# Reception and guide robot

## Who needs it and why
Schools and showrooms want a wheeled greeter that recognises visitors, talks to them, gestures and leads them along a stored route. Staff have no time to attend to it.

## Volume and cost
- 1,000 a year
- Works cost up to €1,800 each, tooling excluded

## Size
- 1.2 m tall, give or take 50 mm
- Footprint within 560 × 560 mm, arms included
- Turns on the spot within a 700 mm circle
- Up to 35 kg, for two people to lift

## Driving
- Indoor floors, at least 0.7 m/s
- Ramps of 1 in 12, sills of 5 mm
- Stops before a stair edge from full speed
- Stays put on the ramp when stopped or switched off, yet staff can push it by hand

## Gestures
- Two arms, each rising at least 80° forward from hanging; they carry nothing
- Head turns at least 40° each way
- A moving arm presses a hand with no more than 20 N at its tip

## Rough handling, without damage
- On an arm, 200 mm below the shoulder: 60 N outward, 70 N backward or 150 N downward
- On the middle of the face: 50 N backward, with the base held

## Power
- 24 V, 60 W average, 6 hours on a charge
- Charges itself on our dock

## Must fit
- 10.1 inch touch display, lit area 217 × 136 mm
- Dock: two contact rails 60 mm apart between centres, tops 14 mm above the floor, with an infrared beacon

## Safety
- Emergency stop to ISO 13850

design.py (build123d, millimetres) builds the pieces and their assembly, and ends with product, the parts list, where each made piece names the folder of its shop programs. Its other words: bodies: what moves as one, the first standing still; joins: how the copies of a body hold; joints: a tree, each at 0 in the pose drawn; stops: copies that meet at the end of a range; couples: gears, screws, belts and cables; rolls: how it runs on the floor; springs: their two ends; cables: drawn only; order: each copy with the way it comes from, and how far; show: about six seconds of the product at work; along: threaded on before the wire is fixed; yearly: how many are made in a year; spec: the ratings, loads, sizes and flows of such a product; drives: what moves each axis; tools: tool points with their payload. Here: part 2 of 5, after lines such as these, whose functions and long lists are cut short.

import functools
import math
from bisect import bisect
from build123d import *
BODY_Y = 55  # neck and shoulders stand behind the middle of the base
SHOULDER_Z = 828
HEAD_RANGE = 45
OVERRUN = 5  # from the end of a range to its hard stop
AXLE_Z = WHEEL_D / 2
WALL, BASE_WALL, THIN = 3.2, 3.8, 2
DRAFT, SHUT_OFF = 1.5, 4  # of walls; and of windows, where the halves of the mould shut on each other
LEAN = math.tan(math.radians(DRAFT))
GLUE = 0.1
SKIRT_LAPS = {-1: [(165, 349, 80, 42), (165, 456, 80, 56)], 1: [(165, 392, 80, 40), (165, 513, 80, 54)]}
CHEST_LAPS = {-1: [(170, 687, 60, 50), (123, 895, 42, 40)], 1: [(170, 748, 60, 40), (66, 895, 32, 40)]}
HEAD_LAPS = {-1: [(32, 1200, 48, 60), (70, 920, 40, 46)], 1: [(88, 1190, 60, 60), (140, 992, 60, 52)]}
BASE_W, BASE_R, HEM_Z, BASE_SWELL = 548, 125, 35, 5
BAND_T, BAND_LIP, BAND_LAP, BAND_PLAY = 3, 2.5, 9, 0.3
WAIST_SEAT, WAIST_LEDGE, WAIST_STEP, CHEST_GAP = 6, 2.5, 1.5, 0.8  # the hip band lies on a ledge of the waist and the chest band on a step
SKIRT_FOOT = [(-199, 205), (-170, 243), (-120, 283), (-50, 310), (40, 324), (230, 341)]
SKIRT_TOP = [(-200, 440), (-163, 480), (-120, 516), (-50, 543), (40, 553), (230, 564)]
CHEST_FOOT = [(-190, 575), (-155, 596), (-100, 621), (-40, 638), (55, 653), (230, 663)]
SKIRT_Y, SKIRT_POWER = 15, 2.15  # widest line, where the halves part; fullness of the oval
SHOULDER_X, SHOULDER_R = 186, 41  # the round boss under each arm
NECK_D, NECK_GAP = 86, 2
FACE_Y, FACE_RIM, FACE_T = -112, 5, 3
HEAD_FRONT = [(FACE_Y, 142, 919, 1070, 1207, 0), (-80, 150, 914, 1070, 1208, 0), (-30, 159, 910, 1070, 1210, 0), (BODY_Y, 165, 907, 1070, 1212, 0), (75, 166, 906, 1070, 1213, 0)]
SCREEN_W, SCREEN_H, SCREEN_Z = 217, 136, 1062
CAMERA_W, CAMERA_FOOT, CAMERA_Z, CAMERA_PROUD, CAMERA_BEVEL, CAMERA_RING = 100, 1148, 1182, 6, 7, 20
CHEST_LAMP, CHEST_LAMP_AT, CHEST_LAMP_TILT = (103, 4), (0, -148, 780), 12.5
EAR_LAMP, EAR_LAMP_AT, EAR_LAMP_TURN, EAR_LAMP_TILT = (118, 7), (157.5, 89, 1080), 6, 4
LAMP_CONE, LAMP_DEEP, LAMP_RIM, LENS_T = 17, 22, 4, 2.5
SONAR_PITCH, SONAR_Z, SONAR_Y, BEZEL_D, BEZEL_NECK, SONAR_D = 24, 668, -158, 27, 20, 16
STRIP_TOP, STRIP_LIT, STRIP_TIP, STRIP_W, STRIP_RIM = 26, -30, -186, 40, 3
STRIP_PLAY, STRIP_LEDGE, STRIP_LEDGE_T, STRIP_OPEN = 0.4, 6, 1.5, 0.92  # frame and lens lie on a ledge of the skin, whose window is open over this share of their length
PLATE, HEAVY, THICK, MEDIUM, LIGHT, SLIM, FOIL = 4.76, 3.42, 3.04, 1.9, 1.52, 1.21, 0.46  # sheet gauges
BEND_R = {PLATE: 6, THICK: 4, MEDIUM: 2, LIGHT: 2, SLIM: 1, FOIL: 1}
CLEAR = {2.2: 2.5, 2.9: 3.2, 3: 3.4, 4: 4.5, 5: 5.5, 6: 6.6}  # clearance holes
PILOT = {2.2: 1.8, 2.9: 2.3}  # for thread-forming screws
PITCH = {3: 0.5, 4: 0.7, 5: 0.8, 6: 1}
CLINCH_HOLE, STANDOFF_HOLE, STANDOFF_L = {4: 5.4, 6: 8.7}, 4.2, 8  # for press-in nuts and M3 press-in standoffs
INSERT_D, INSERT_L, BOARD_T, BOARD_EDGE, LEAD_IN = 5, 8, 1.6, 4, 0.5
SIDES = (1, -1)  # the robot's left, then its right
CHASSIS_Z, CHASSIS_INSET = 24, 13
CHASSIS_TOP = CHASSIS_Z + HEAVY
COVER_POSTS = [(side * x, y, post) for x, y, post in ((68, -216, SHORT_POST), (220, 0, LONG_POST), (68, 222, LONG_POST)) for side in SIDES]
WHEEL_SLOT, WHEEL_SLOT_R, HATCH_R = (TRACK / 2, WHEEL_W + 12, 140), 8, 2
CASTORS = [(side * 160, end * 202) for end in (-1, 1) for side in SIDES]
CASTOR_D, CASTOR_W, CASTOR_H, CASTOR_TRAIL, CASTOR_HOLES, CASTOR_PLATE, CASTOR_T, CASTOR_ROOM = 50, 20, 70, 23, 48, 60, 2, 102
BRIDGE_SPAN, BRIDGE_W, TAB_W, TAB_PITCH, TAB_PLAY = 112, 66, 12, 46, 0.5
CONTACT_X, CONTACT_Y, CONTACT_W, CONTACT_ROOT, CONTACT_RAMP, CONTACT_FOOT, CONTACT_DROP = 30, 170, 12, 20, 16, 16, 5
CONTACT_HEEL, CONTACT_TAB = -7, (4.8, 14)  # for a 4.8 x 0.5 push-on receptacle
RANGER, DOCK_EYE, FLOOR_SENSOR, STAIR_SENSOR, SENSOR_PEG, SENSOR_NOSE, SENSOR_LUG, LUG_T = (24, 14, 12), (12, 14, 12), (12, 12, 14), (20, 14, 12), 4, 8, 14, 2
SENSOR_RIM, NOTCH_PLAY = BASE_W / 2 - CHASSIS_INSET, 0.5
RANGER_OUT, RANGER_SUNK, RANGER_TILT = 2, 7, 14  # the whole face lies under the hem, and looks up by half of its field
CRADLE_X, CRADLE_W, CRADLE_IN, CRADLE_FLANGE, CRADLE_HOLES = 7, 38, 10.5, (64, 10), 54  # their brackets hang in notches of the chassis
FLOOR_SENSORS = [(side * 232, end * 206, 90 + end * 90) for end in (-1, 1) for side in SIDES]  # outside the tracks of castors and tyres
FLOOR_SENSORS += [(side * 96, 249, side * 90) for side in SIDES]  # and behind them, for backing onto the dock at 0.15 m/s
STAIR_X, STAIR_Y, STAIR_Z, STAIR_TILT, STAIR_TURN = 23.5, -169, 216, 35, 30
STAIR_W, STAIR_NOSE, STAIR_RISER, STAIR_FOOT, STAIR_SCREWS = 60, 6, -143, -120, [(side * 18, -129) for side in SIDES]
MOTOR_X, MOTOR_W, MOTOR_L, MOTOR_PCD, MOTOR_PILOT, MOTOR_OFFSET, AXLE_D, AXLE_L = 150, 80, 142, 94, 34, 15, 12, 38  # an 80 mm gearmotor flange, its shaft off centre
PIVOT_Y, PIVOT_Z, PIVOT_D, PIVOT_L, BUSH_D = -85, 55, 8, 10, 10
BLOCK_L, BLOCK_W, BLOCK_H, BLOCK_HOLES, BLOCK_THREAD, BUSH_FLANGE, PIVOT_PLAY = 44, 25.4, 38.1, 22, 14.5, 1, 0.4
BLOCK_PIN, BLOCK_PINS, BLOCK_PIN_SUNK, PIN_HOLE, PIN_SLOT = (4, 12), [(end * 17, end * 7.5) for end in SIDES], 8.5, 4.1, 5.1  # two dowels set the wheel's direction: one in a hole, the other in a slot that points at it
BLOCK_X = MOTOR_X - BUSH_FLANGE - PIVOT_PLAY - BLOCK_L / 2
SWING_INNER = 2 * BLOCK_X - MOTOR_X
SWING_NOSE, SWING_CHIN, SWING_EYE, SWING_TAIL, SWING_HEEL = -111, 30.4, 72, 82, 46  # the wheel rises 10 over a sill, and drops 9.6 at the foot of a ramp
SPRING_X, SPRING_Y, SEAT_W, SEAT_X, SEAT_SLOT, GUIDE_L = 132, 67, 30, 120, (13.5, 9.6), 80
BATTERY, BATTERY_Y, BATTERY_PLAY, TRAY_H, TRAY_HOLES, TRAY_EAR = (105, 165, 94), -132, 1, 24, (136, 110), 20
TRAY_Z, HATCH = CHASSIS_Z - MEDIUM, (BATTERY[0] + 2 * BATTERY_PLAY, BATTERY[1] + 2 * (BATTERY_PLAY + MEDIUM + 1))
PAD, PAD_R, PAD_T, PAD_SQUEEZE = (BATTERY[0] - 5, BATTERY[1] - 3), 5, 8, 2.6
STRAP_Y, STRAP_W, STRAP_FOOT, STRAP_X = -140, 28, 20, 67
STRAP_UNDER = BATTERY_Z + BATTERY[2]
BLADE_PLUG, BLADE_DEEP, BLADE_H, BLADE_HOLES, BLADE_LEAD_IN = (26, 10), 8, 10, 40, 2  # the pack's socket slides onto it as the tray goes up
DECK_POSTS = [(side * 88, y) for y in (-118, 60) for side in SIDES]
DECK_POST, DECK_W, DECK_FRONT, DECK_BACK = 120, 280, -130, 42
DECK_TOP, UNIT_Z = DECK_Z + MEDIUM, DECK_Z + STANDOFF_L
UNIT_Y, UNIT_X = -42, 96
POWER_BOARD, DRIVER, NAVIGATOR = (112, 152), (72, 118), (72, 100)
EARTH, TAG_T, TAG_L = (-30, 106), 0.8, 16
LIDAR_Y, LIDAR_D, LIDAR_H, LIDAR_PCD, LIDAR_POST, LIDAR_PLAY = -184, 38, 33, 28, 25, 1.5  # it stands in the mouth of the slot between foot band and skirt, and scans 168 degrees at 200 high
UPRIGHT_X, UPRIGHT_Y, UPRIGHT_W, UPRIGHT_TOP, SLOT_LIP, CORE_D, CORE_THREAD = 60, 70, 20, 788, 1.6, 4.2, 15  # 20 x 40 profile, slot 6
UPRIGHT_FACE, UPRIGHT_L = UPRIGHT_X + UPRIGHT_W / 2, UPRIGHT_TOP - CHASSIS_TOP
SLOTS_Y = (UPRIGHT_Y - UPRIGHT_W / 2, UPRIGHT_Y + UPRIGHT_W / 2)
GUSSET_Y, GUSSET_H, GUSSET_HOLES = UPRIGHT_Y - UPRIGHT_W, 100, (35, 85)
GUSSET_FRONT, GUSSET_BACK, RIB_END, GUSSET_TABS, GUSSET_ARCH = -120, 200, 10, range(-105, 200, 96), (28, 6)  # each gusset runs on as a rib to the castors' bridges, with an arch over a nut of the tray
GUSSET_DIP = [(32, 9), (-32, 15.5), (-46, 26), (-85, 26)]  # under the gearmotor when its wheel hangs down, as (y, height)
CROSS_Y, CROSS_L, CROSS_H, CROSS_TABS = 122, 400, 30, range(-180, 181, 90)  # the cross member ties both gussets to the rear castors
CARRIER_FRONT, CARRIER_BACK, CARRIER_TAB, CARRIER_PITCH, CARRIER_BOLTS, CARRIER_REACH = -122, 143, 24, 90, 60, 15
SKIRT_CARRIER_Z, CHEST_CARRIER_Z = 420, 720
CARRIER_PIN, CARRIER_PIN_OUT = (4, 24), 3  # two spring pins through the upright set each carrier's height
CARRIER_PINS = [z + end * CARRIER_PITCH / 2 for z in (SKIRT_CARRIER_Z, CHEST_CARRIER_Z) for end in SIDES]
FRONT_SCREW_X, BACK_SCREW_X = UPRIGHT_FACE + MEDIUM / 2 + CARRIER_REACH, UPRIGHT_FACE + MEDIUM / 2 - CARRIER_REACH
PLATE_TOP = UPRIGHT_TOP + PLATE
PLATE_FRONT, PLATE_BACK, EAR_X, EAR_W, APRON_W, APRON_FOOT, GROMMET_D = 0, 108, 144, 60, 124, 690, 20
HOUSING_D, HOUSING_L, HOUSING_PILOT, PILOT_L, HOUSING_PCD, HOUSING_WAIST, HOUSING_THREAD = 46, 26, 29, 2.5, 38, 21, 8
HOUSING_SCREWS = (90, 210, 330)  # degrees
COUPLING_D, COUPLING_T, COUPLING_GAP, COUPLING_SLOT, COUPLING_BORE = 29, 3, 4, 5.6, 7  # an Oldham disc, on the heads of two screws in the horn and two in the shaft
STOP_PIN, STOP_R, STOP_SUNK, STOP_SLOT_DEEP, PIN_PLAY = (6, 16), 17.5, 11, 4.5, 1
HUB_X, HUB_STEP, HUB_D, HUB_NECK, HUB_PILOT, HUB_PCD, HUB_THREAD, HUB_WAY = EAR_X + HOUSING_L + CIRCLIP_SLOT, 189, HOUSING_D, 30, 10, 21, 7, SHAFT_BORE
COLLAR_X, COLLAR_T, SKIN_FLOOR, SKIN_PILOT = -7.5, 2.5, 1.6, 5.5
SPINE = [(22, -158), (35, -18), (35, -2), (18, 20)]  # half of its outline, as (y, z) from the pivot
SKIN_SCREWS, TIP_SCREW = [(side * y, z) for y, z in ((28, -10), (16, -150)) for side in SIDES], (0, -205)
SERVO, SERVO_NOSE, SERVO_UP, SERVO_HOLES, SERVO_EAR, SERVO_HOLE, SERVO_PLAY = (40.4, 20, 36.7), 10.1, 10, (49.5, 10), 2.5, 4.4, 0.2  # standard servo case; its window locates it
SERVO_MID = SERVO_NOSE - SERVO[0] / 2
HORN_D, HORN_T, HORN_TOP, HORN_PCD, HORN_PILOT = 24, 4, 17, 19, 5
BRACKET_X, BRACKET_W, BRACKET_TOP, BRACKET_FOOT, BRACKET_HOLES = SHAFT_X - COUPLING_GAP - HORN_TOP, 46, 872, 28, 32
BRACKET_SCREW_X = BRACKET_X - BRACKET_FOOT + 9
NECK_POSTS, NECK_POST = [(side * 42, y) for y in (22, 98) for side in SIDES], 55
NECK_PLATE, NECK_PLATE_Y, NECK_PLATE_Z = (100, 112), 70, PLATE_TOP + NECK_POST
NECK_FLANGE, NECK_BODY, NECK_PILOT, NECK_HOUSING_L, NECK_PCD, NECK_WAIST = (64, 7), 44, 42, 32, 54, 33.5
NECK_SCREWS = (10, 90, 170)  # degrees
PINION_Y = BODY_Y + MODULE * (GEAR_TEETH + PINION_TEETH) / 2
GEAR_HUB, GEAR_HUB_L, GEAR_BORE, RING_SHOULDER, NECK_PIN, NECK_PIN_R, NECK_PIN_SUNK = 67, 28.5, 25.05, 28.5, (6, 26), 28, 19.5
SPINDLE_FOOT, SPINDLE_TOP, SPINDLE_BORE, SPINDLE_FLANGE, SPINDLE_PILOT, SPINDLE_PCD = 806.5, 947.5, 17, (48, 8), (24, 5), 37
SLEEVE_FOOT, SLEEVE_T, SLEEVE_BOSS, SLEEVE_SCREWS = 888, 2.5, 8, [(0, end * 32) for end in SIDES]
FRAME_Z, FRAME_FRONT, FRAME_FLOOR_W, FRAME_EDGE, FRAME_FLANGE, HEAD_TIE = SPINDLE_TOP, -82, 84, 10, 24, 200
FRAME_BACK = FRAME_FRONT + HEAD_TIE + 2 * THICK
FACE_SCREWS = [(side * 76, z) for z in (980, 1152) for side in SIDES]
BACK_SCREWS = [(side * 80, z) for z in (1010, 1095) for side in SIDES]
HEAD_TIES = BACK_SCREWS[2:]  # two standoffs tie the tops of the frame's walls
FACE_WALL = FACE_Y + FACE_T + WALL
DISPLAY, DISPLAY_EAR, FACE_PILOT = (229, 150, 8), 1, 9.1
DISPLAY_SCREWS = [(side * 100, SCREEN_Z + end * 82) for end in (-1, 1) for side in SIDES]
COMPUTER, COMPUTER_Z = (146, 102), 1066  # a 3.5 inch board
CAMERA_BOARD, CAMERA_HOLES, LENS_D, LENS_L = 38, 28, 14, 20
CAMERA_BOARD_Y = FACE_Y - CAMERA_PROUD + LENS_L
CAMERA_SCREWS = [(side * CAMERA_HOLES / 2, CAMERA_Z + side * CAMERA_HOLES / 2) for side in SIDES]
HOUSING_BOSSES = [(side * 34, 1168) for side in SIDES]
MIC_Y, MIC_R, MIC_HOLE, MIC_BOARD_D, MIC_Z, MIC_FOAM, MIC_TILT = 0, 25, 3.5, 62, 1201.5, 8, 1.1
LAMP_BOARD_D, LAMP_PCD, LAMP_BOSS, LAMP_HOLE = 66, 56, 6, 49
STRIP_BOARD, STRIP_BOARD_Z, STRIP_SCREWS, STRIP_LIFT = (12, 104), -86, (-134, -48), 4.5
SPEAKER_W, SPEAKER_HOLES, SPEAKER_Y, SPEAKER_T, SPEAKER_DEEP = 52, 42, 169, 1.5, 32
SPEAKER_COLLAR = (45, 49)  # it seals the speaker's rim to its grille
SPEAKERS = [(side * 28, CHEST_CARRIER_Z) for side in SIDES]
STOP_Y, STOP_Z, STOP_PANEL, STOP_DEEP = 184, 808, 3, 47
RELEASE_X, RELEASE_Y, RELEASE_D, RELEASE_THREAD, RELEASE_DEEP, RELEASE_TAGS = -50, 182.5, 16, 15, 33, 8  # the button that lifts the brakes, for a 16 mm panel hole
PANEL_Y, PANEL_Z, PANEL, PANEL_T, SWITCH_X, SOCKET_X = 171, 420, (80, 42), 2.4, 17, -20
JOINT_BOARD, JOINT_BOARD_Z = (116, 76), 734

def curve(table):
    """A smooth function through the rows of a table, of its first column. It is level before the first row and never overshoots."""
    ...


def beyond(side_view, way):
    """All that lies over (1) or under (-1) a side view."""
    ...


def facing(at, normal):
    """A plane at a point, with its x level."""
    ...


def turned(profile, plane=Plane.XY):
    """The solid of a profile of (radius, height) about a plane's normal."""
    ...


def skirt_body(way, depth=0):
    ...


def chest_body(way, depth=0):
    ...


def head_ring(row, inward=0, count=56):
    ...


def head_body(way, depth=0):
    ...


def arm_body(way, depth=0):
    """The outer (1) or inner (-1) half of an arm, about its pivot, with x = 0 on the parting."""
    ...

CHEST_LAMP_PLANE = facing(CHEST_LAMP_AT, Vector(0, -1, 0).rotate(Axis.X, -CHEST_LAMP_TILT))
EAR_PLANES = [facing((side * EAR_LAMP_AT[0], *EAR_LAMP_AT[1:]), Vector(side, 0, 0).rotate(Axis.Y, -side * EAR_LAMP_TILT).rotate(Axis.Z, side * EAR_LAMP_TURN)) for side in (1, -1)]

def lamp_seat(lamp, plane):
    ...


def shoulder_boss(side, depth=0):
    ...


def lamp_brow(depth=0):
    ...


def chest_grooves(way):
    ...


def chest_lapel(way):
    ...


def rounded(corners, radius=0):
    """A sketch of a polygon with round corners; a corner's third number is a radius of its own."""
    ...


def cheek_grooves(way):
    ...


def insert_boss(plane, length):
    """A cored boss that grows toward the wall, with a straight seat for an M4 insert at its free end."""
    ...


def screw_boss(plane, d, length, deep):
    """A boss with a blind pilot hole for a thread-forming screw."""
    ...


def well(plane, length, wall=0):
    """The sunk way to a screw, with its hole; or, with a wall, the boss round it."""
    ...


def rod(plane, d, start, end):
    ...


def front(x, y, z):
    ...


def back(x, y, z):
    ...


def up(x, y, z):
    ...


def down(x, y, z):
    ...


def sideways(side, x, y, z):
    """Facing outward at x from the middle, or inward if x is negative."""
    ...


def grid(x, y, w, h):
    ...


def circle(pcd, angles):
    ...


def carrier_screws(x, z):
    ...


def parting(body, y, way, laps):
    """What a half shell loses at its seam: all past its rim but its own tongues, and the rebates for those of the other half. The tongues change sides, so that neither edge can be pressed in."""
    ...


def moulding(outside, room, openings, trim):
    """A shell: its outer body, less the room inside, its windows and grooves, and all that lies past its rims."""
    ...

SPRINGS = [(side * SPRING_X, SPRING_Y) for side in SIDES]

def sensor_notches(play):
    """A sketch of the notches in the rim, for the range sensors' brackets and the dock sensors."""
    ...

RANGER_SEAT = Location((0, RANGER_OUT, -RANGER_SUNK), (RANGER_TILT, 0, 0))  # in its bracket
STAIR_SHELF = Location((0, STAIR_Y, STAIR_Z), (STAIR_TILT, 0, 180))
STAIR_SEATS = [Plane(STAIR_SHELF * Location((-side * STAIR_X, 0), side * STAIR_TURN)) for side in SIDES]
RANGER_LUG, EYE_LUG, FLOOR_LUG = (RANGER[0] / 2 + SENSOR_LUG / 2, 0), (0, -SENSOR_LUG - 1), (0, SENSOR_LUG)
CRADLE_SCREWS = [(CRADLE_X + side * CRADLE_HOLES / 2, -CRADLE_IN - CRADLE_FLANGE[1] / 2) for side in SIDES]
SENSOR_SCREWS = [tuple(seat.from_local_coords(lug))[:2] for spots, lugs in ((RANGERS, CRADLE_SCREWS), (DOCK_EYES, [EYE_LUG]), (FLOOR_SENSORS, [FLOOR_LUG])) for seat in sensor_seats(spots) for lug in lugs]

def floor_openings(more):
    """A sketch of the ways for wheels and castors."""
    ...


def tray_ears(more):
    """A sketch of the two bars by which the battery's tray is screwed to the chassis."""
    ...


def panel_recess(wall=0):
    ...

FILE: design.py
def skirt_bodies(way):
    foot, top = beyond(SKIRT_FOOT, -1), beyond([(y, z - BAND_LIP - GLUE) for y, z in SKIRT_TOP], 1)
    with BuildPart() as room:
        add(skirt_body(way, WALL))
        if way < 0:
            add([insert_boss(front(x, CARRIER_FRONT, z), 60) for x, z in carrier_screws(FRONT_SCREW_X, SKIRT_CARRIER_Z)], mode=Mode.SUBTRACT)
        else:
            add([well(back(x, CARRIER_BACK, z), 50, THIN) for x, z in carrier_screws(BACK_SCREW_X, SKIRT_CARRIER_Z)], mode=Mode.SUBTRACT)
            add(panel_recess(PANEL_T), mode=Mode.SUBTRACT)
    if way < 0:
        return skirt_body(way), room.part, [top], [foot, *parting(skirt_body, SKIRT_Y, way, SKIRT_LAPS)]
    with BuildPart() as openings:
        add([well(back(x, CARRIER_BACK, z), 50) for x, z in carrier_screws(BACK_SCREW_X, SKIRT_CARRIER_Z)])
        add(panel_recess())
        add([rod(back(x, PANEL_Y, PANEL_Z), d, -PANEL_T - 1, 1) for x, d in ((SWITCH_X, 23.1), (SOCKET_X, 12.2))])
    return skirt_body(way), room.part, [openings.part, foot], [top, *parting(skirt_body, SKIRT_Y, way, SKIRT_LAPS)]


def make_skirt_front():
    return moulding(*skirt_bodies(-1))


def make_skirt_back():
    return moulding(*skirt_bodies(1))


def speaker_screws():
    return [p for x, z in SPEAKERS for p in grid(x, z, SPEAKER_HOLES, SPEAKER_HOLES)]


def speaker_collar(plane, length):
    (bore, outside), grow = (d / 2 for d in SPEAKER_COLLAR), length * LEAN / 2
    return turned([(bore, 0), (outside, 0), (outside + grow, length), (bore - grow, length)], plane)


BUTTON_SEATS = [(back(0, STOP_Y, STOP_Z), 22, 23), (back(RELEASE_X, RELEASE_Y, STOP_Z), RELEASE_D, 11)]  # as (plane, barrel, radius of the flat)


def chest_bodies(way):
    foot = beyond([(y, z + CHEST_GAP) for y, z in CHEST_FOOT], -1)
    notches = [rod(up(0, BODY_Y, SLEEVE_FOOT), NECK_D + 2 * NECK_GAP, -10, 25), *[rod(sideways(side, SHOULDER_X, BODY_Y, SHOULDER_Z), HUB_D + 2 * NECK_GAP, -12, 8) for side in SIDES]]
    with BuildPart() as outside:
        add(chest_body(way))
        add([shoulder_boss(side) for side in SIDES])
        if way < 0:
            add(lamp_brow())
    with BuildPart() as room:
        add(chest_body(way, WALL))
        add([shoulder_boss(side, WALL) for side in SIDES])
        if way < 0:
            add(lamp_brow(WALL))
            add([insert_boss(front(x, CARRIER_FRONT, z), 40) for x, z in carrier_screws(FRONT_SCREW_X, CHEST_CARRIER_Z)], mode=Mode.SUBTRACT)
        else:
            add([speaker_collar(back(x, SPEAKER_Y, z), 22) for x, z in SPEAKERS], mode=Mode.SUBTRACT)
            fillet(room.edges(Select.LAST).filter_by(GeomType.BSPLINE), THIN / 2)
            add([well(back(x, CARRIER_BACK, z), 55, THIN) for x, z in carrier_screws(BACK_SCREW_X, CHEST_CARRIER_Z)], mode=Mode.SUBTRACT)
            add([screw_boss(back(x, SPEAKER_Y, z), 2.9, 22, 21) for x, z in speaker_screws()], mode=Mode.SUBTRACT)
            add([turned([(0, 0), (seat + 2, 0), (seat + 10, 8), (0, 8)], plane.offset(-STOP_PANEL)) for plane, _, seat in BUTTON_SEATS], mode=Mode.SUBTRACT)
    with BuildPart() as openings:
        if way < 0:
            add(lamp_seat(CHEST_LAMP, CHEST_LAMP_PLANE))
            with Locations(*[front(side * SONAR_PITCH / 2, SONAR_Y, SONAR_Z).location for side in SIDES]):
                Cylinder(BEZEL_D / 2 + GLUE * 2, 4, align=(Align.CENTER, Align.CENTER, Align.MIN))
                Cylinder(BEZEL_NECK / 2 + GLUE, 8)
        else:
            add([well(back(x, CARRIER_BACK, z), 55) for x, z in carrier_screws(BACK_SCREW_X, CHEST_CARRIER_Z)])
            add([turned([(0, -STOP_PANEL - 1), (d / 2 + 0.15, -STOP_PANEL - 1), (d / 2 + 0.15, 0), (seat, 0), (seat + 6, 6), (0, 6)], plane) for plane, d, seat in BUTTON_SEATS])
            for x, z in SPEAKERS:  # grilles
                with BuildSketch(back(x, SPEAKER_Y + 19, z)):
                    for row, long in enumerate((22, 36, 42, 36, 22)):
                        with Locations((0, 7 * (row - 2))):
                            SlotOverall(long, 4)
                extrude(amount=-12, taper=SHUT_OFF)
    return outside.part, room.part, [chest_grooves(way), chest_lapel(way), openings.part, *[foot] * (way > 0)], [*notches, *[foot] * (way < 0), *parting(chest_body, BODY_Y, way, CHEST_LAPS)]


def make_chest_front():
    return moulding(*chest_bodies(-1))


def make_chest_back():
    return moulding(*chest_bodies(1))


def face_outline(inward):
    """A sketch of the face, as seen from the front, about x = 0, z = 0."""
    ring = [(p.X, p.Z) for p in head_ring(HEAD_FRONT[0], inward)]
    with BuildSketch() as outline:
        with BuildLine():
            Spline(ring, periodic=True)
        make_face()
    return outline.sketch


MIC_HOLES = [(x, MIC_Y + y) for x, y in circle(2 * MIC_R, range(30, 360, 60))]


def head_bodies(way):
    with BuildPart() as room:
        add(head_body(way, WALL))
        if way < 0:
            add([insert_boss(front(x, FRAME_FRONT, z), FRAME_FRONT - FACE_WALL + 1) for x, z in FACE_SCREWS], mode=Mode.SUBTRACT)
            for y, spots in ((FACE_WALL + DISPLAY[2] - DISPLAY_EAR, DISPLAY_SCREWS), (CAMERA_BOARD_Y, CAMERA_SCREWS)):
                add([screw_boss(front(x, y, z), 2.9, FACE_PILOT + 0.5, FACE_PILOT) for x, z in spots], mode=Mode.SUBTRACT)
                add([rod(front(x, y, z), PILOT[2.9], 0, FACE_PILOT) for x, z in spots])
        else:
            add([well(back(x, FRAME_BACK, z), 100, THIN) for x, z in BACK_SCREWS], mode=Mode.SUBTRACT)
    with BuildPart() as openings:
        if way < 0:
            with BuildSketch(front(0, FACE_Y + FACE_T, 0)):
                add(face_outline(FACE_RIM))
            extrude(amount=FACE_T + 1)
            with BuildSketch(front(0, FACE_WALL + 1, 0)):
                with Locations((0, SCREEN_Z)):
                    RectangleRounded(SCREEN_W + 2, SCREEN_H + 2, 1)
                with Locations((0, CAMERA_Z)):
                    Circle(LENS_D / 2 + 0.3)
                with Locations(*HOUSING_BOSSES):
                    Circle(CLEAR[2.9] / 2)
            extrude(amount=WALL + 2)
        else:
            add([well(back(x, FRAME_BACK, z), 100) for x, z in BACK_SCREWS])
    neck = rod(up(0, BODY_Y, SLEEVE_FOOT), NECK_D + 1, 0, 50)
    return head_body(way), room.part, [cheek_grooves(way), *[lamp_seat(EAR_LAMP, plane) for plane in EAR_PLANES], openings.part], [neck, *parting(head_body, BODY_Y, way, HEAD_LAPS)]


def make_head_front():
    with BuildPart() as head:
        add(moulding(*head_bodies(-1)))
        add([rod(up(x, y, MIC_Z), MIC_HOLE, 0, 20) for x, y in MIC_HOLES], mode=Mode.SUBTRACT)
    return head.part


def make_head_back():
    return moulding(*head_bodies(1))


def make_face_panel():
    with BuildPart() as panel:
        with BuildSketch():
            add(face_outline(FACE_RIM + 0.3))
            with Locations((0, SCREEN_Z)):
                Rectangle(SCREEN_W + 0.6, SCREEN_H + 0.6, mode=Mode.SUBTRACT)
            with Locations((0, CAMERA_FOOT - 0.3)):
                Rectangle(CAMERA_W + 0.6, CAMERA_W, align=(Align.CENTER, Align.MIN), mode=Mode.SUBTRACT)
        extrude(amount=FACE_T)
    return panel.part


def camera_outline(inward, under_rim):
    ring = sorted((p.X, p.Z) for p in head_ring(HEAD_FRONT[0], FACE_RIM + 0.8) if p.Z > CAMERA_FOOT)
    half, top = CAMERA_W / 2 - inward, curve(ring)
    with BuildSketch() as outline:
        with BuildLine():
            Polyline((-half, top(half) - under_rim), (-half, CAMERA_FOOT + inward), (half, CAMERA_FOOT + inward), (half, top(half) - under_rim))
            ThreePointArc((half, top(half) - under_rim), (0, top(0) - under_rim), (-half, top(half) - under_rim))
        make_face()
        fillet(outline.vertices(), 3)
    return outline.sketch


def camera_housing_bodies():
    deep = FACE_T + CAMERA_PROUD
    bodies = []
    for wall in (0, THIN):
        with BuildPart() as body:
            for z, inward, under_rim in ((-bool(wall), wall, wall), (FACE_T, 0.1 + wall, 0.1 + wall), (deep - wall, CAMERA_BEVEL + wall / 2, 1 + wall)):
                with BuildSketch(Plane.XY.offset(z)):
                    add(camera_outline(inward, under_rim))
            loft(ruled=True)
            if wall:
                fillet(body.edges().filter_by(Plane.XY).filter_by_position(Axis.Z, FACE_T / 2, deep), THIN / 2)
                add([screw_boss(up(x, z, 0), 2.9, deep, deep - THIN + 0.5) for x, z in HOUSING_BOSSES], mode=Mode.SUBTRACT)
        bodies.append(body.part)
    bore, ring = LENS_D / 2 + 0.2, CAMERA_RING / 2
    return *bodies, [turned([(0, -THIN - 1), (bore, -THIN - 1), (bore, -0.7), (ring - 0.7, -0.7), (ring + 1, 1), (0, 1)], up(0, CAMERA_Z, deep))], []


def make_camera_housing():
    return moulding(*camera_housing_bodies())


SPINDLE_SCREWS = circle(SPINDLE_PCD, range(45, 360, 90))


def make_neck_sleeve():
    r, high = NECK_D / 2, FRAME_Z - SLEEVE_FOOT
    with BuildPart() as sleeve:
        with BuildSketch(Plane.XZ) as section:
            Polygon((r - SLEEVE_T, 0), (r, 0), (r - LEAN * high, high), (0, high), (0, high - SLEEVE_T), (r - LEAN * high - SLEEVE_T, high - SLEEVE_T), align=None)
            fillet(section.vertices().sort_by_distance((r, high, 0))[0], 1.5 * SLEEVE_T)
            fillet(section.vertices().sort_by_distance((r - LEAN * high - SLEEVE_T, high - SLEEVE_T, 0))[0], SLEEVE_T / 2)
        revolve(axis=Axis.Z)
        add([screw_boss(up(x, y, high - SLEEVE_BOSS), 2.9, SLEEVE_BOSS - 1, 1) for x, y in SLEEVE_SCREWS])
        Hole(SPINDLE_FLANGE[0] / 2 + 0.3)
        with Locations(*SLEEVE_SCREWS):
            Hole(PILOT[2.9] / 2)
    return sleeve.part


# ---------------------------------------------------------------- lamps and sonars
LAMP_SCREWS = circle(LAMP_PCD, (0, 180))


def make_lamp_cup(lamp):
    """Its rim is the dark ring round the lens; the cone seats in the shell, and the lens in the cone. The board is screwed on from behind."""
    r, slope, floor = lamp[0] / 2, math.tan(math.radians(LAMP_CONE)), LENS_T - LAMP_DEEP
    with BuildPart() as cup:
        with BuildSketch(Plane.XZ):
            add(rounded([
                (LAMP_HOLE / 2, -LAMP_DEEP, 0), (r - slope * LAMP_DEEP, -LAMP_DEEP, 1.5 * LENS_T), (r, 0, 0), (r - LAMP_RIM, 0, 0),
                (r - LAMP_RIM - slope * 4, -4, 0), (r - LENS_T + slope * floor, floor, LENS_T / 2), (LAMP_HOLE / 2, floor, 0),
            ]))
        revolve(axis=Axis.Z)
        add([screw_boss(down(x, y, LAMP_BOSS - LAMP_DEEP), 2.2, LAMP_BOSS - 1, 1) for x, y in LAMP_SCREWS])
        with Locations(*LAMP_SCREWS):
            Hole(PILOT[2.2] / 2)
    return cup.part


def make_lamp_lens(lamp):
    r, dome, slope = lamp[0] / 2 - LAMP_RIM - GLUE, lamp[1], math.tan(math.radians(LAMP_CONE))
    with BuildPart() as lens:
        with BuildSketch(Plane.XZ):
            with BuildLine():
                TangentArc((0, dome), (r, 0), tangent=(1, 0))
                rim = Polyline((r, 0), (r - slope * LENS_T, -LENS_T), (r - slope * LENS_T - 2.5, -LENS_T))
                TangentArc((0, dome - LENS_T), rim @ 1, tangent=(1, 0))
                Line((0, dome - LENS_T), (0, dome))
            make_face()
        revolve(axis=Axis.Z)
    return lens.part


def make_chest_lamp_cup():
    return make_lamp_cup(CHEST_LAMP)


def make_ear_lamp_cup():
    return make_lamp_cup(EAR_LAMP)


def make_chest_lens():
    return make_lamp_lens(CHEST_LAMP)


def make_ear_lens():
    return make_lamp_lens(EAR_LAMP)


def make_sonar_bezel():
    """The flat on its rim meets its neighbour's."""
    r, neck, bore = BEZEL_D / 2, BEZEL_NECK / 2, SONAR_D / 2 + GLUE
    with BuildPart() as bezel:
        with BuildSketch(Plane.XZ):
            Polygon((bore + 0.15, -6), (neck - 0.2, -6), (neck, 0), (r, 0), (r - 0.1, 1.6), (r - 1.2, 2.6), (bore + 1, 2.6), (bore, 1.6), align=None)
        revolve(axis=Axis.Z)
        split(bisect_by=Plane.YZ.offset(SONAR_PITCH / 2 - GLUE), keep=Keep.BOTTOM)
    return bezel.part


# ---------------------------------------------------------------- arms
ARM_SCREWS = circle(HUB_PCD, (30, 150, 270))


def strip_outline(inward, top=STRIP_TOP, reach=1):
    """A sketch of the light strip, seen from the side; a top under STRIP_TOP cuts it off square there, and a reach under 1 ends it before the tip."""
    half, tip = STRIP_W / 2 - inward, 5.5 - inward
    shoulder, foot = STRIP_TOP - STRIP_W / 2, STRIP_TIP + 5.5
    with BuildSketch() as outline:
        with BuildLine():
            end = TangentArc((half, shoulder), (tip, foot), tangent=(0, -1), mode=Mode.PRIVATE) @ reach
            flank = TangentArc((half, shoulder), end, tangent=(0, -1))
            mirror(about=Plane.YZ)
            ThreePointArc((-half, shoulder), (0, shoulder + half), (half, shoulder))
            TangentArc(end, (-end.X, end.Y), tangent=flank % 1)
        make_face()
        if top < STRIP_TOP:
            split(bisect_by=Plane.XZ.offset(-top), keep=Keep.TOP)
    return outline.sketch


def strip_prism(inward, top=STRIP_TOP, reach=1):
    with BuildPart() as prism:
        with BuildSketch(Plane.YZ.offset(0.5)):
            add(strip_outline(inward, top, reach))
        extrude(amount=20)
    return prism.part


def arm_past(way):
    return Solid.make_box(50, 200, 400, Plane((-50 * (way > 0), -100, -300)))


def strip_recess(wall=0):
    """The sunk seat of frame and lens, with room for their adhesive film; or, with a wall, the trough round it."""
    with BuildPart() as recess:
        add(strip_prism(-STRIP_PLAY - wall))
        add(arm_body(1, THIN + GLUE + wall), mode=Mode.SUBTRACT)
    return recess.part


def arm_outer_bodies():
    """The window in the strip's seat passes the light, and the three screws into the hub."""
    with BuildPart() as room:
        add(arm_body(1, THIN))
        add(strip_recess(STRIP_LEDGE_T), mode=Mode.SUBTRACT)
        add([screw_boss(sideways(1, HEAVY, y, z), 2.2, 10, SKIN_PILOT) for y, z in SKIN_SCREWS], mode=Mode.SUBTRACT)
        add(screw_boss(facing((-1, *TIP_SCREW), (1, 0, 0)), 2.2, 10, SKIN_PILOT + 1), mode=Mode.SUBTRACT)
    return arm_body(1), room.part, [strip_recess(), strip_prism(STRIP_LEDGE, reach=STRIP_OPEN)], [arm_past(1)]


def arm_inner_bodies():
    """Four screws clamp the spine between the skins, and a fifth shuts the tip."""
    collar, seats = Plane.YZ.offset(COLLAR_X), [facing((STRIP_LIFT, 0, z), (-1, 0, 0)) for z in STRIP_SCREWS]
    bosses, wells = [screw_boss(seat, 2.2, 12, 11) for seat in seats], [facing((0, y, z), (-1, 0, 0)) for y, z in (*SKIN_SCREWS, TIP_SCREW)]
    with BuildPart() as outside:
        add(arm_body(-1))
        add([screw_boss(seat, 2.2, STRIP_LIFT + 2, 3) for seat in seats])
        add(turned([(0, 0), (19, 0), (25, 4.5), (0, 4.5)], collar))  # the collar round the hub
    with BuildPart() as room:
        add(arm_body(-1, THIN))
        add(turned([(0, COLLAR_T), (17, COLLAR_T), (20, 6), (0, 6)], collar))
        add([*bosses, *[turned([(0, -1), (4, -1), (4.2, 7), (0, 7)], plane) for plane in wells]], mode=Mode.SUBTRACT)
    with BuildPart() as holes:
        add(rod(collar, HUB_NECK + 0.6, -1, COLLAR_T + 1))
        add([turned([(0, -1), (CLEAR[2.2] / 2, -1), (CLEAR[2.2] / 2, SKIN_FLOOR), (2.4, SKIN_FLOOR), (2.5, 7), (0, 7)], plane) for plane in wells])
    return outside.part, room.part, [holes.part], [arm_past(-1) - bosses, *[rod(seat, PILOT[2.2], -1, 5.7) for seat in seats]]


def make_arm_outer_skin():
    return moulding(*arm_outer_bodies())


def make_arm_inner_skin():
    return moulding(*arm_inner_bodies())


def strip_plate(inward, top):
    with BuildPart() as plate:
        add(strip_prism(inward, top))
        add(arm_body(1), mode=Mode.INTERSECT)
        add(arm_body(1, THIN), mode=Mode.SUBTRACT)
    return plate.part


def make_strip_frame():
    """The dark mask round the arm's light, flush in the outer skin."""
    with BuildPart() as frame:
        add(strip_plate(0, STRIP_TOP))
        add(strip_prism(STRIP_RIM, STRIP_LIT), mode=Mode.SUBTRACT)
    return frame.part


def make_strip_lens():
    return strip_plate(STRIP_RIM + STRIP_PLAY, STRIP_LIT - STRIP_PLAY)


# ---------------------------------------------------------------- sheet metal, all of it
def folded(plane, path, t, start, end):
    """Sheet bent along a path, which is the middle of its thickness. It runs from start to end along the plane's normal."""
    with BuildPart() as sheet:
        with BuildSketch(plane.offset(start)):
            with BuildLine():
                FilletPolyline(*path, radius=BEND_R[t] + t / 2)
            trace(line_width=t)
        extrude(amount=end - start)
    return sheet.part


def both_sides(half):
    """An outline from the corners of its half on +x."""
    return [*half, *[(-x, *rest) for x, *rest in reversed(half)]]


def holes(d, spots):
    with BuildSketch() as pattern:
        with Locations(*spots):
            Circle(d / 2)
    return pattern.sketch


def corner_holes(x, y, board):
    return grid(x, y, board[0] - 2 * BOARD_EDGE, board[1] - 2 * BOARD_EDGE)


def curved_slot(radius, middle, sweep, width):
    with BuildSketch() as slot:
        SlotArc(CenterArc((0, 0), radius, middle - sweep, 2 * sweep, mode=Mode.PRIVATE), width)
    return slot.sketch


def servo_mount():
    """A sketch of the window and the four M3 holes for a servo, about its output."""
    with BuildSketch() as mount:
        with Locations((SERVO_MID, 0)):
            RectangleRounded(SERVO[0] + SERVO_PLAY, SERVO[1] + SERVO_PLAY, 1)
        add(holes(3, SERVO_SCREWS))
    return mount.sketch


SERVO_SCREWS, HORN_SCREWS = grid(SERVO_MID, 0, *SERVO_HOLES), circle(HORN_PCD, range(45, 360, 90))
MOTOR_SCREWS = [(x, MOTOR_OFFSET + y) for x, y in circle(MOTOR_PCD, range(45, 360, 90))]
CASTOR_SCREWS = grid(0, 0, CASTOR_HOLES, CASTOR_HOLES)
BLOCK_SCREWS = [(side * BLOCK_X + end * BLOCK_HOLES / 2, PIVOT_Y) for side in SIDES for end in SIDES]
BLOCK_DOWELS = [(side * BLOCK_X + x, PIVOT_Y + y) for side in SIDES for x, y in BLOCK_PINS]
UPRIGHT_SCREWS = [(side * UPRIGHT_X, y) for side in SIDES for y in SLOTS_Y]
TRAY_SCREWS = grid(0, BATTERY_Y, *TRAY_HOLES)
STRAP_SCREWS = [(side * STRAP_X, STRAP_Y) for side in SIDES]

BLADE_SCREWS = [(side * BLADE_HOLES / 2, 0) for side in SIDES]
LIDAR_SCREWS = circle(LIDAR_PCD, (30, 150, 270))
POWER_HOLES = [*corner_holes(0, 0, POWER_BOARD), *[(side * (POWER_BOARD[0] / 2 - BOARD_EDGE), 0) for side in SIDES]]
DECK_UNITS = [*[(x, UNIT_Y + y) for x, y in POWER_HOLES], *corner_holes(UNIT_X, UNIT_Y, DRIVER), *corner_holes(-UNIT_X, UNIT_Y, NAVIGATOR)]
BRACKET_SCREWS = [(side * BRACKET_SCREW_X, BODY_Y + end * BRACKET_HOLES / 2) for side in SIDES for end in SIDES]


def make_chassis():
    wide = BASE_W - 2 * CHASSIS_INSET
    slots = [spot for x, y in CASTORS for spot in grid(x, y, BRIDGE_SPAN + THICK, TAB_PITCH)]
    with BuildPart() as chassis:
        with BuildSketch():
            RectangleRounded(wide, wide, BASE_R - CHASSIS_INSET)
            add(floor_openings(0), mode=Mode.SUBTRACT)
            with Locations(*slots):
                Rectangle(THICK + TAB_PLAY, TAB_W + TAB_PLAY, mode=Mode.SUBTRACT)
            with Locations(*[(side * (UPRIGHT_FACE + PLATE / 2), y) for side in SIDES for y in GUSSET_TABS]):
                Rectangle(PLATE + TAB_PLAY, TAB_W + TAB_PLAY, mode=Mode.SUBTRACT)
            with Locations(*[(x, CROSS_Y) for x in CROSS_TABS]):
                Rectangle(TAB_W + TAB_PLAY, THICK + TAB_PLAY, mode=Mode.SUBTRACT)
            add(sensor_notches(NOTCH_PLAY), mode=Mode.SUBTRACT)
            with Locations((0, CONTACT_Y + CONTACT_W / 2)):
                RectangleRounded(2 * (CONTACT_X + CONTACT_W), 3 * CONTACT_W, 8, mode=Mode.SUBTRACT)
            with Locations((0, BATTERY_Y)):
                RectangleRounded(*HATCH, HATCH_R, mode=Mode.SUBTRACT)
            for d, spots in ((CLEAR[4], [post[:2] for post in COVER_POSTS] + DECK_POSTS), (CLEAR[5], UPRIGHT_SCREWS), (CLEAR[6], BLOCK_SCREWS), (6.2, SPRINGS), (CLINCH_HOLE[4], [*TRAY_SCREWS, *STRAP_SCREWS, EARTH, *SENSOR_SCREWS])):
                add(holes(d, spots), mode=Mode.SUBTRACT)
            for d, spots in ((PIN_HOLE, BLOCK_DOWELS[::2]), (SENSOR_NOSE + 0.3, FLOOR_SENSORS)):
                add(holes(d, [spot[:2] for spot in spots]), mode=Mode.SUBTRACT)
            with Locations(*BLOCK_DOWELS[1::2]):
                SlotOverall(PIN_SLOT, PIN_HOLE, rotation=math.degrees(math.atan2(BLOCK_PINS[0][1], BLOCK_PINS[0][0])), mode=Mode.SUBTRACT)
        extrude(amount=HEAVY)
    return chassis.part


def make_castor_bridge():
    """The castor hangs under its top, at z = 0; four tabs locate it in the chassis for welding."""
    leg, foot = (BRIDGE_SPAN + THICK) / 2, CHASSIS_Z - CASTOR_H
    with BuildPart() as bridge:
        add(folded(Plane.XZ, [(-leg, foot), (-leg, THICK / 2), (leg, THICK / 2), (leg, foot)], THICK, -BRIDGE_W / 2, BRIDGE_W / 2))
        with BuildSketch(Plane.YZ):
            with Locations((0, foot + HEAVY / 2)):
                Rectangle(BRIDGE_W, HEAVY)
                with GridLocations(TAB_PITCH, 0, 2, 1):
                    Rectangle(TAB_W, HEAVY, mode=Mode.SUBTRACT)
        extrude(amount=BRIDGE_SPAN, both=True, mode=Mode.SUBTRACT)
        with Locations(*CASTOR_SCREWS):
            Hole(CLINCH_HOLE[6] / 2)
    return bridge.part


GUSSET_SCREWS = [(y, z) for y in SLOTS_Y for z in GUSSET_HOLES]


def make_gusset():
    """It is bolted to an upright, and welded to the chassis all along; it straddles the cross member."""
    with BuildPart() as gusset:
        with BuildSketch():
            add(rounded([
                (GUSSET_FRONT, 0, 0), (GUSSET_BACK, 0, 0), (GUSSET_BACK, RIB_END), (CROSS_Y, GUSSET_H / 2, 40), (GUSSET_Y + 2 * UPRIGHT_W, GUSSET_H), (GUSSET_Y, GUSSET_H),
                (GUSSET_Y, GUSSET_DIP[-1][1], 12), *[(*corner, 12) for corner in GUSSET_DIP], (GUSSET_FRONT, RIB_END),
            ], 4))
            with Locations(*[(y, -HEAVY / 2) for y in GUSSET_TABS]):
                Rectangle(TAB_W, HEAVY)
            with Locations((BATTERY_Y + TRAY_HOLES[1] / 2, 0)):
                SlotOverall(GUSSET_ARCH[0], 2 * GUSSET_ARCH[1], mode=Mode.SUBTRACT)
            with Locations((CROSS_Y, 0)):
                Rectangle(THICK + TAB_PLAY, 2 * CROSS_H, mode=Mode.SUBTRACT)
            add(holes(CLEAR[5], GUSSET_SCREWS), mode=Mode.SUBTRACT)
        extrude(amount=PLATE)
    return gusset.part


def make_cross_member():
    with BuildPart() as member:
        with BuildSketch():
            add(rounded(both_sides([(CROSS_L / 2, 0, 0), (CROSS_L / 2, RIB_END), (UPRIGHT_FACE + UPRIGHT_W, CROSS_H)]), 4))
            with Locations(*[(x, -HEAVY / 2) for x in CROSS_TABS]):
                Rectangle(TAB_W, HEAVY)
        extrude(amount=THICK)
    return member.part


def sensor_holes(seats, lug, t):
    """For a sensor's peg, and for the press-in nut under its lug."""
    return [rod(seat.shift_origin(seat.from_local_coords(spot)), d, -t, 0) for seat in seats for spot, d in (((0, 0), SENSOR_PEG + 0.2), (lug, CLINCH_HOLE[4]))]


def make_sensor_bracket():
    """Its flange lies on the chassis, at z = 0; its floor holds a range sensor in the notch, tilted up."""
    half = RANGER[1] / 2
    toe, heel = ((RANGER_SEAT * Pos(0, y, -SLIM / 2)).position for y in (half, -half - BEND_R[SLIM] - SLIM / 2))
    knee = heel.Y - (SLIM / 2 - heel.Z) * math.tan(math.radians(RANGER_TILT))
    with BuildPart() as bracket:
        add(folded(Plane.YZ, [(toe.Y, toe.Z), (heel.Y, heel.Z), (knee, SLIM / 2), (-CRADLE_IN, SLIM / 2)], SLIM, CRADLE_X - CRADLE_W / 2, CRADLE_X + CRADLE_W / 2))
        with BuildSketch():
            with Locations((CRADLE_X, -CRADLE_IN)):
                RectangleRounded(*CRADLE_FLANGE, 3, align=(Align.CENTER, Align.MAX))
            add(holes(CLEAR[4], CRADLE_SCREWS), mode=Mode.SUBTRACT)
        extrude(amount=SLIM)
        add(sensor_holes([Plane(RANGER_SEAT)], RANGER_LUG, SLIM), mode=Mode.SUBTRACT)
    return bracket.part


def make_stair_bracket():
    """It stands on the deck, and its sloping shelf holds the stair sensors over the lidar's scan."""
    nose, foot = (STAIR_SHELF * Pos(0, STAIR_NOSE, -MEDIUM / 2)).position, DECK_TOP + MEDIUM / 2
    ridge = nose.Z + (STAIR_RISER - nose.Y) * math.tan(math.radians(STAIR_TILT))
    with BuildPart() as bracket:
        add(folded(Plane.YZ, [(STAIR_FOOT, foot), (STAIR_RISER, foot), (STAIR_RISER, ridge), (nose.Y, nose.Z)], MEDIUM, -STAIR_W / 2, STAIR_W / 2))
        add([rod(up(x, y, DECK_TOP), CLEAR[4], 0, MEDIUM) for x, y in STAIR_SCREWS], mode=Mode.SUBTRACT)
        add(sensor_holes(STAIR_SEATS, EYE_LUG, MEDIUM), mode=Mode.SUBTRACT)
    return bracket.part


def make_left_swing_bracket():
    """A U round the pivot block. Its long leg carries the gearmotor and the spring's seat; its chin and heel stop on the chassis."""
    outer, inner, nose, bend = MOTOR_X + THICK / 2, SWING_INNER - THICK / 2, SWING_NOSE + THICK / 2, BEND_R[THICK] + THICK
    low, high, edge, eye_end = SWING_HEEL, AXLE_Z + MOTOR_OFFSET + MOTOR_W / 2 + 2, MOTOR_W / 2 + 2, PIVOT_Y + 17
    with BuildPart() as bracket:
        add(folded(Plane.XY, [(inner, eye_end), (inner, nose), (outer, nose), (outer, eye_end)], THICK, SWING_CHIN, SWING_EYE))
        with BuildSketch(Plane.YZ.offset(MOTOR_X)):
            add(rounded([(eye_end, SWING_CHIN, 0), (-edge - 8, low), (edge, low), (SWING_TAIL - SEAT_W - 5, SWING_HEEL + bend + 2), (SWING_TAIL - SEAT_W, SWING_HEEL + bend + 2, 0), (SWING_TAIL - SEAT_W, SWING_HEEL + bend, 0),
                         (SWING_TAIL, SWING_HEEL + bend, 0), (SWING_TAIL, SWING_EYE, 6), (edge, high, 6), (-edge, high, 6), (eye_end, SWING_EYE, 0)], 2))
            with Locations((0, AXLE_Z)):
                Circle(MOTOR_PILOT / 2 + 0.15, mode=Mode.SUBTRACT)
                add(holes(CLEAR[6], MOTOR_SCREWS), mode=Mode.SUBTRACT)
        extrude(amount=THICK)
        add(folded(Plane.XZ, [(outer, SWING_HEEL + bend + 2), (outer, SWING_HEEL + THICK / 2), (SEAT_X, SWING_HEEL + THICK / 2)], THICK, -SWING_TAIL, SEAT_W - SWING_TAIL))
        with BuildSketch(Plane.XY.offset(SWING_HEEL)):
            with Locations((SPRING_X, SPRING_Y)):
                SlotOverall(*SEAT_SLOT, rotation=90)
        extrude(amount=THICK, mode=Mode.SUBTRACT)
        add(rod(sideways(1, BLOCK_X, PIVOT_Y, PIVOT_Z), BUSH_D, -BLOCK_L, BLOCK_L), mode=Mode.SUBTRACT)
    return bracket.part


def make_right_swing_bracket():
    return mirror(make_left_swing_bracket(), about=Plane.YZ)


def make_battery_tray():
    """It is screwed under the chassis, and presses the battery up against the strap."""
    wall, half = BATTERY[1] / 2 + BATTERY_PLAY + MEDIUM / 2, PAD[0] / 2
    with BuildPart() as tray:
        add(folded(Plane.YZ, both_sides([(wall, TRAY_H), (wall, MEDIUM / 2)]), MEDIUM, -half, half))
        extrude(tray_ears(0), MEDIUM, dir=(0, 0, 1))
        with GridLocations(*TRAY_HOLES, 2, 2):
            Hole(CLEAR[4] / 2)
    return tray.part


def make_battery_pad():
    with BuildPart() as pad:
        with BuildSketch():
            RectangleRounded(*PAD, PAD_R)
        extrude(amount=PAD_T)
    return pad.part


def make_battery_strap():
    """The battery's plug stands on it, and reaches down through its window."""
    leg, top = (HATCH[0] + LIGHT) / 2, STRAP_UNDER - CHASSIS_TOP + LIGHT / 2
    with BuildPart() as strap:
        add(folded(Plane.XZ, both_sides([(leg + LIGHT / 2 + STRAP_FOOT, LIGHT / 2), (leg, LIGHT / 2), (leg, top)]), LIGHT, -STRAP_W / 2, STRAP_W / 2))
        with GridLocations(2 * STRAP_X, 0, 2, 1):
            Hole(CLEAR[4] / 2)
        with BuildSketch(Plane.XY.offset(top)):
            RectangleRounded(BLADE_PLUG[0] + 0.6, BLADE_PLUG[1] + 0.6, 1)
            add(holes(STANDOFF_HOLE, BLADE_SCREWS))
        extrude(amount=LIGHT, both=True, mode=Mode.SUBTRACT)
    return strap.part


def make_deck():
    half, tongue, (ear_x, ear_y) = DECK_W / 2, STAIR_W / 2 + 3, DECK_POSTS[2]
    with BuildPart() as deck:
        with BuildSketch():
            add(rounded(both_sides([(tongue, LIDAR_Y - LIDAR_D / 2, 20), (tongue, DECK_FRONT), (half, DECK_FRONT, 20), (half, DECK_BACK, 20), (ear_x + 11, DECK_BACK), (ear_x + 11, ear_y + 11), (ear_x - 11, ear_y + 11), (ear_x - 11, DECK_BACK)]), 6))
            for d, spots in ((CLEAR[4], DECK_POSTS), (CLEAR[3], [(x, LIDAR_Y + y) for x, y in LIDAR_SCREWS]), (STANDOFF_HOLE, DECK_UNITS), (CLINCH_HOLE[4], STAIR_SCREWS)):
                add(holes(d, spots), mode=Mode.SUBTRACT)
        extrude(amount=MEDIUM)
    return deck.part


def make_dock_contact():
    """A leaf that slides onto a rail of the charging dock. It hangs under z = 0, and its tab stands up through the underbody."""
    root, low, toe, (tab_w, tab_h) = -FOIL / 2, FOIL / 2 - CONTACT_DROP, CONTACT_ROOT + CONTACT_RAMP + CONTACT_FOOT, CONTACT_TAB
    with BuildPart() as contact:
        add(folded(Plane.YZ, [(CONTACT_HEEL, tab_h), (CONTACT_HEEL, root), (CONTACT_ROOT, root), (CONTACT_ROOT + CONTACT_RAMP, low), (toe, low), (toe + 6, low + 3)], FOIL, -CONTACT_W / 2, CONTACT_W / 2))
        with Locations(*[(side * (tab_w + CONTACT_W) / 2, CONTACT_HEEL, tab_h) for side in SIDES]):
            Box(CONTACT_W, 2, tab_h, mode=Mode.SUBTRACT)
        with Locations((0, 0), (0, CONTACT_W)):
            Hole(CLEAR[3] / 2)
    return contact.part


def make_carrier():
    """A Z on an upright, with two lugs for a front shell and two for a back shell. Turned over, it serves the other side."""
    web, fore, aft, half = MEDIUM / 2, CARRIER_FRONT + MEDIUM / 2, CARRIER_BACK - MEDIUM / 2, (CARRIER_PITCH + CARRIER_TAB) / 2
    notch, reach = CARRIER_PITCH - CARRIER_TAB, CARRIER_REACH + 9
    with BuildPart() as carrier:
        add(folded(Plane.XY, [(web + reach, fore), (web, fore), (web, aft), (web - reach, aft)], MEDIUM, -half, half))
        with BuildSketch(Plane.YZ):
            with Locations((CARRIER_FRONT, 0), (CARRIER_BACK, 0)):
                SlotOverall(90, notch)
            with Locations((-15, 0)):
                SlotOverall(60, 40)
            add(holes(CLEAR[5], grid(UPRIGHT_Y, 0, UPRIGHT_W, CARRIER_BOLTS)))
            add(holes(PIN_HOLE, [(UPRIGHT_Y, end * CARRIER_PITCH / 2) for end in SIDES]))
        extrude(amount=2 * reach, both=True, mode=Mode.SUBTRACT)
        for end in SIDES:
            add(rod(back(web + CARRIER_REACH, fore, end * CARRIER_PITCH / 2), CLEAR[4], -MEDIUM, MEDIUM), mode=Mode.SUBTRACT)
            add(rod(back(web - CARRIER_REACH, aft, end * CARRIER_PITCH / 2), CLINCH_HOLE[4], -MEDIUM, MEDIUM), mode=Mode.SUBTRACT)
    return carrier.part


def make_shoulder_plate():
    """Its ears carry the shoulder bearings, its apron the joint board."""
    ear, middle, bend = EAR_X - PLATE / 2, UPRIGHT_TOP + PLATE / 2, BEND_R[PLATE] + PLATE
    with BuildPart() as plate:
        add(folded(Plane.XZ, both_sides([(ear, SHOULDER_Z), (ear, middle)]), PLATE, -BODY_Y - EAR_W / 2, EAR_W / 2 - BODY_Y))
        add(folded(Plane.YZ, [(PLATE_FRONT + PLATE / 2, APRON_FOOT), (PLATE_FRONT + PLATE / 2, middle), (BODY_Y, middle)], PLATE, -APRON_W / 2, APRON_W / 2))
        with BuildSketch(Plane.XY.offset(UPRIGHT_TOP)):
            add(rounded(both_sides([(APRON_W / 2, PLATE_FRONT + bend + 3, 0), (EAR_X - bend - 3, BODY_Y - EAR_W / 2, 0), (EAR_X - bend - 3, BODY_Y + EAR_W / 2, 0), (APRON_W / 2 + 10, PLATE_BACK)]), 10))
        extrude(amount=PLATE)
        with BuildSketch(Plane.XY.offset(UPRIGHT_TOP)):
            for d, spots in ((CLEAR[5], UPRIGHT_SCREWS), (CLEAR[4], NECK_POSTS), (CLINCH_HOLE[4], BRACKET_SCREWS), (GROMMET_D, [(0, BODY_Y)])):
                add(holes(d, spots))
        extrude(amount=PLATE, mode=Mode.SUBTRACT)
        ears = [sideways(side, EAR_X - PLATE, BODY_Y, SHOULDER_Z) for side in SIDES]
        with BuildSketch(*ears):
            Circle(EAR_W / 2)
            split(bisect_by=Plane.XZ, keep=Keep.BOTTOM)
        extrude(amount=PLATE)
        with BuildSketch(*ears):
            Circle(HOUSING_PILOT / 2 + 0.1)
            add(holes(CLEAR[3], circle(HOUSING_PCD, HOUSING_SCREWS)))
        extrude(amount=PLATE, mode=Mode.SUBTRACT)
        add([rod(back(x, PLATE_FRONT, z), STANDOFF_HOLE, 0, PLATE) for x, z in corner_holes(0, JOINT_BOARD_Z, JOINT_BOARD)], mode=Mode.SUBTRACT)
    return plate.part


def make_servo_bracket():
    """It stands on z = 0, and the servo's ears lie on its face at x = 0."""
    with BuildPart() as bracket:
        add(folded(Plane.XZ, [(-BRACKET_FOOT, THICK / 2), (-THICK / 2, THICK / 2), (-THICK / 2, BRACKET_TOP - PLATE_TOP)], THICK, -BRACKET_W / 2, BRACKET_W / 2))
        fillet(bracket.edges().filter_by(Axis.X).group_by(Axis.Z)[-1], 8)
        with BuildSketch(Plane((0, 0, SHOULDER_Z - PLATE_TOP), (0, 0, -1), (1, 0, 0))):
            add(servo_mount())
        extrude(amount=-THICK, mode=Mode.SUBTRACT)
        with Locations(*[(BRACKET_SCREW_X - BRACKET_X, end * BRACKET_HOLES / 2) for end in SIDES]):
            Hole(CLEAR[4] / 2)
    return bracket.part


def make_coupling_disc():
    """The heads in the horn slide in two opposite slots and those in the shaft in the other two, so that the servo need not be in line."""
    with BuildPart() as disc:
        with BuildSketch():
            Circle(COUPLING_D / 2)
            Circle(COUPLING_BORE / 2, mode=Mode.SUBTRACT)
            with PolarLocations(COUPLING_D / 2, 4, 45):
                SlotCenterToCenter(COUPLING_D - HORN_PCD + 2, COUPLING_SLOT, mode=Mode.SUBTRACT)
        extrude(amount=COUPLING_T)
    return disc.part


def make_arm_spine():
    """It carries the arm's load to the hub. The light board's bosses stand through it."""
    with BuildPart() as spine:
        with BuildSketch():
            add(rounded(both_sides(SPINE), 6))
            for d, spots in ((HUB_PILOT + 0.4, [(0, 0)]), (CLEAR[3], ARM_SCREWS), (CLEAR[2.9], SKIN_SCREWS), (6, [(0, z) for z in STRIP_SCREWS])):
                add(holes(d, spots), mode=Mode.SUBTRACT)
        extrude(amount=HEAVY)
    return spine.part


def make_neck_plate():
    """About the neck's axis."""
    with BuildPart() as plate:
        with BuildSketch():
            with Locations((0, NECK_PLATE_Y - BODY_Y)):
                RectangleRounded(*NECK_PLATE, 8)
            Circle(NECK_PILOT / 2 + 0.1, mode=Mode.SUBTRACT)
            add(holes(CLEAR[4], circle(NECK_PCD, NECK_SCREWS) + [(x, y - BODY_Y) for x, y in NECK_POSTS]), mode=Mode.SUBTRACT)
            add(curved_slot(NECK_PIN_R, -90, HEAD_RANGE + OVERRUN, NECK_PIN[0] + PIN_PLAY), mode=Mode.SUBTRACT)
            with Locations((0, PINION_Y - BODY_Y)):
                add(servo_mount(), mode=Mode.SUBTRACT)
        extrude(amount=THICK)
    return plate.part


def make_head_frame():
    """A U on the spindle, with a flange along each side of its floor. Its front wall carries the face and the computer, its back wall the back of the head."""
    fore, aft, floor, half = FRAME_FRONT + THICK / 2, FRAME_BACK - THICK / 2, FRAME_Z + THICK / 2, FRAME_FLOOR_W / 2
    bend = BEND_R[THICK] + THICK
    root, flange = FRAME_Z + bend + 4, half + bend + THICK / 2
    with BuildPart() as frame:
        add(folded(Plane.YZ, [(fore, root), (fore, floor), (aft, floor), (aft, root)], THICK, -half, half))
        add(folded(Plane.XZ, both_sides([(flange, FRAME_Z + FRAME_FLANGE), (flange, floor)]), THICK, bend + THICK - FRAME_BACK, -FRAME_FRONT - bend - THICK))
        for y, ((x, low), *_, (_, high)) in ((FRAME_FRONT + THICK, FACE_SCREWS), (FRAME_BACK, BACK_SCREWS)):
            with BuildSketch(front(0, y, 0)):
                add(rounded(both_sides([(half, root, 0), (x + FRAME_EDGE, low - FRAME_EDGE), (x + FRAME_EDGE, high + FRAME_EDGE)]), 8))
            extrude(amount=THICK)
        with BuildSketch(front(0, FRAME_FRONT + THICK, 0)):
            for z, size in ((COMPUTER_Z, (112, 76)), (FACE_SCREWS[-1][1] + FRAME_EDGE, (112, 40)), (996, (64, 36))):
                with Locations((0, z)):
                    RectangleRounded(*size, 10)
            add(holes(CLEAR[4], FACE_SCREWS + HEAD_TIES))
            add(holes(STANDOFF_HOLE, corner_holes(0, COMPUTER_Z, COMPUTER)))
        extrude(amount=THICK, mode=Mode.SUBTRACT)
        with BuildSketch(front(0, FRAME_BACK, 0)):
            with Locations((0, 1042)):
                RectangleRounded(124, 86, 10)
            add(holes(CLINCH_HOLE[4], BACK_SCREWS[:2]))
            add(holes(CLEAR[4], HEAD_TIES))
        extrude(amount=THICK, mode=Mode.SUBTRACT)
        with BuildSketch(up(0, BODY_Y, FRAME_Z)):
            Circle(SPINDLE_PILOT[0] / 2 + 0.15)
            add(holes(CLEAR[4], SPINDLE_SCREWS))
            add(holes(CLEAR[2.9], SLEEVE_SCREWS))
        extrude(amount=THICK, mode=Mode.SUBTRACT)
    return frame.part


# ---------------------------------------------------------------- sawn and turned pieces, all of them
def upright_section():
    """The outline of the 20 x 40 profile, and its middle cavity."""
    half, core = UPRIGHT_W / 2, UPRIGHT_W / 2
    groove = [(3.1, 0), (3.1, SLOT_LIP), (5.5, SLOT_LIP), (5.5, 3.3), (2.8, 6.1)]  # along the face, and deep
    groove = [(-u, v) for u, v in groove] + groove[::-1]
    side = [(half - v, y + u) for y in (-core, core) for u, v in groove] + [(half, UPRIGHT_W - 1), (half - 1, UPRIGHT_W)]
    side += [(-u, UPRIGHT_W - v) for u, v in groove] + [(1 - half, UPRIGHT_W), (-half, UPRIGHT_W - 1)]
    cavity = [(2.8, -6.1), (5.9, -3), (8.2, -3), (8.2, 3), (5.9, 3), (2.8, 6.1)]
    return side + [(-x, -y) for x, y in side], cavity + [(-x, -y) for x, y in cavity]


UPRIGHT_CORES = [(0, y - UPRIGHT_Y) for y in SLOTS_Y]


def make_upright():
    outline, cavity = upright_section()
    with BuildPart() as upright:
        with BuildSketch():
            Polygon(*outline, align=None)
            Polygon(*cavity, align=None, mode=Mode.SUBTRACT)
            add(holes(CORE_D, UPRIGHT_CORES), mode=Mode.SUBTRACT)
        extrude(amount=UPRIGHT_L)
        add([rod(end, 5, 0, CORE_THREAD) for x, y in UPRIGHT_CORES for end in (up(x, y, 0), down(x, y, UPRIGHT_L))], mode=Mode.SUBTRACT)  # M5
        add([rod(sideways(1, 0, 0, z - CHASSIS_TOP), CARRIER_PIN[0], -UPRIGHT_W, UPRIGHT_W) for z in CARRIER_PINS], mode=Mode.SUBTRACT)
    return upright.part


def drill_point(d):
    return d / 2 / math.tan(math.radians(59))


def drilled(plane, d, deep):
    """A blind hole along a plane's normal."""
    return turned([(0, 0), (d / 2, 0), (d / 2, deep), (0, deep + drill_point(d))], plane)


def tapped(plane, d, deep):
    """A blind tapped hole; the drill goes three pitches further."""
    return drilled(plane, d - PITCH[d], deep + 3 * PITCH[d]) + rod(plane, d, 0, deep)
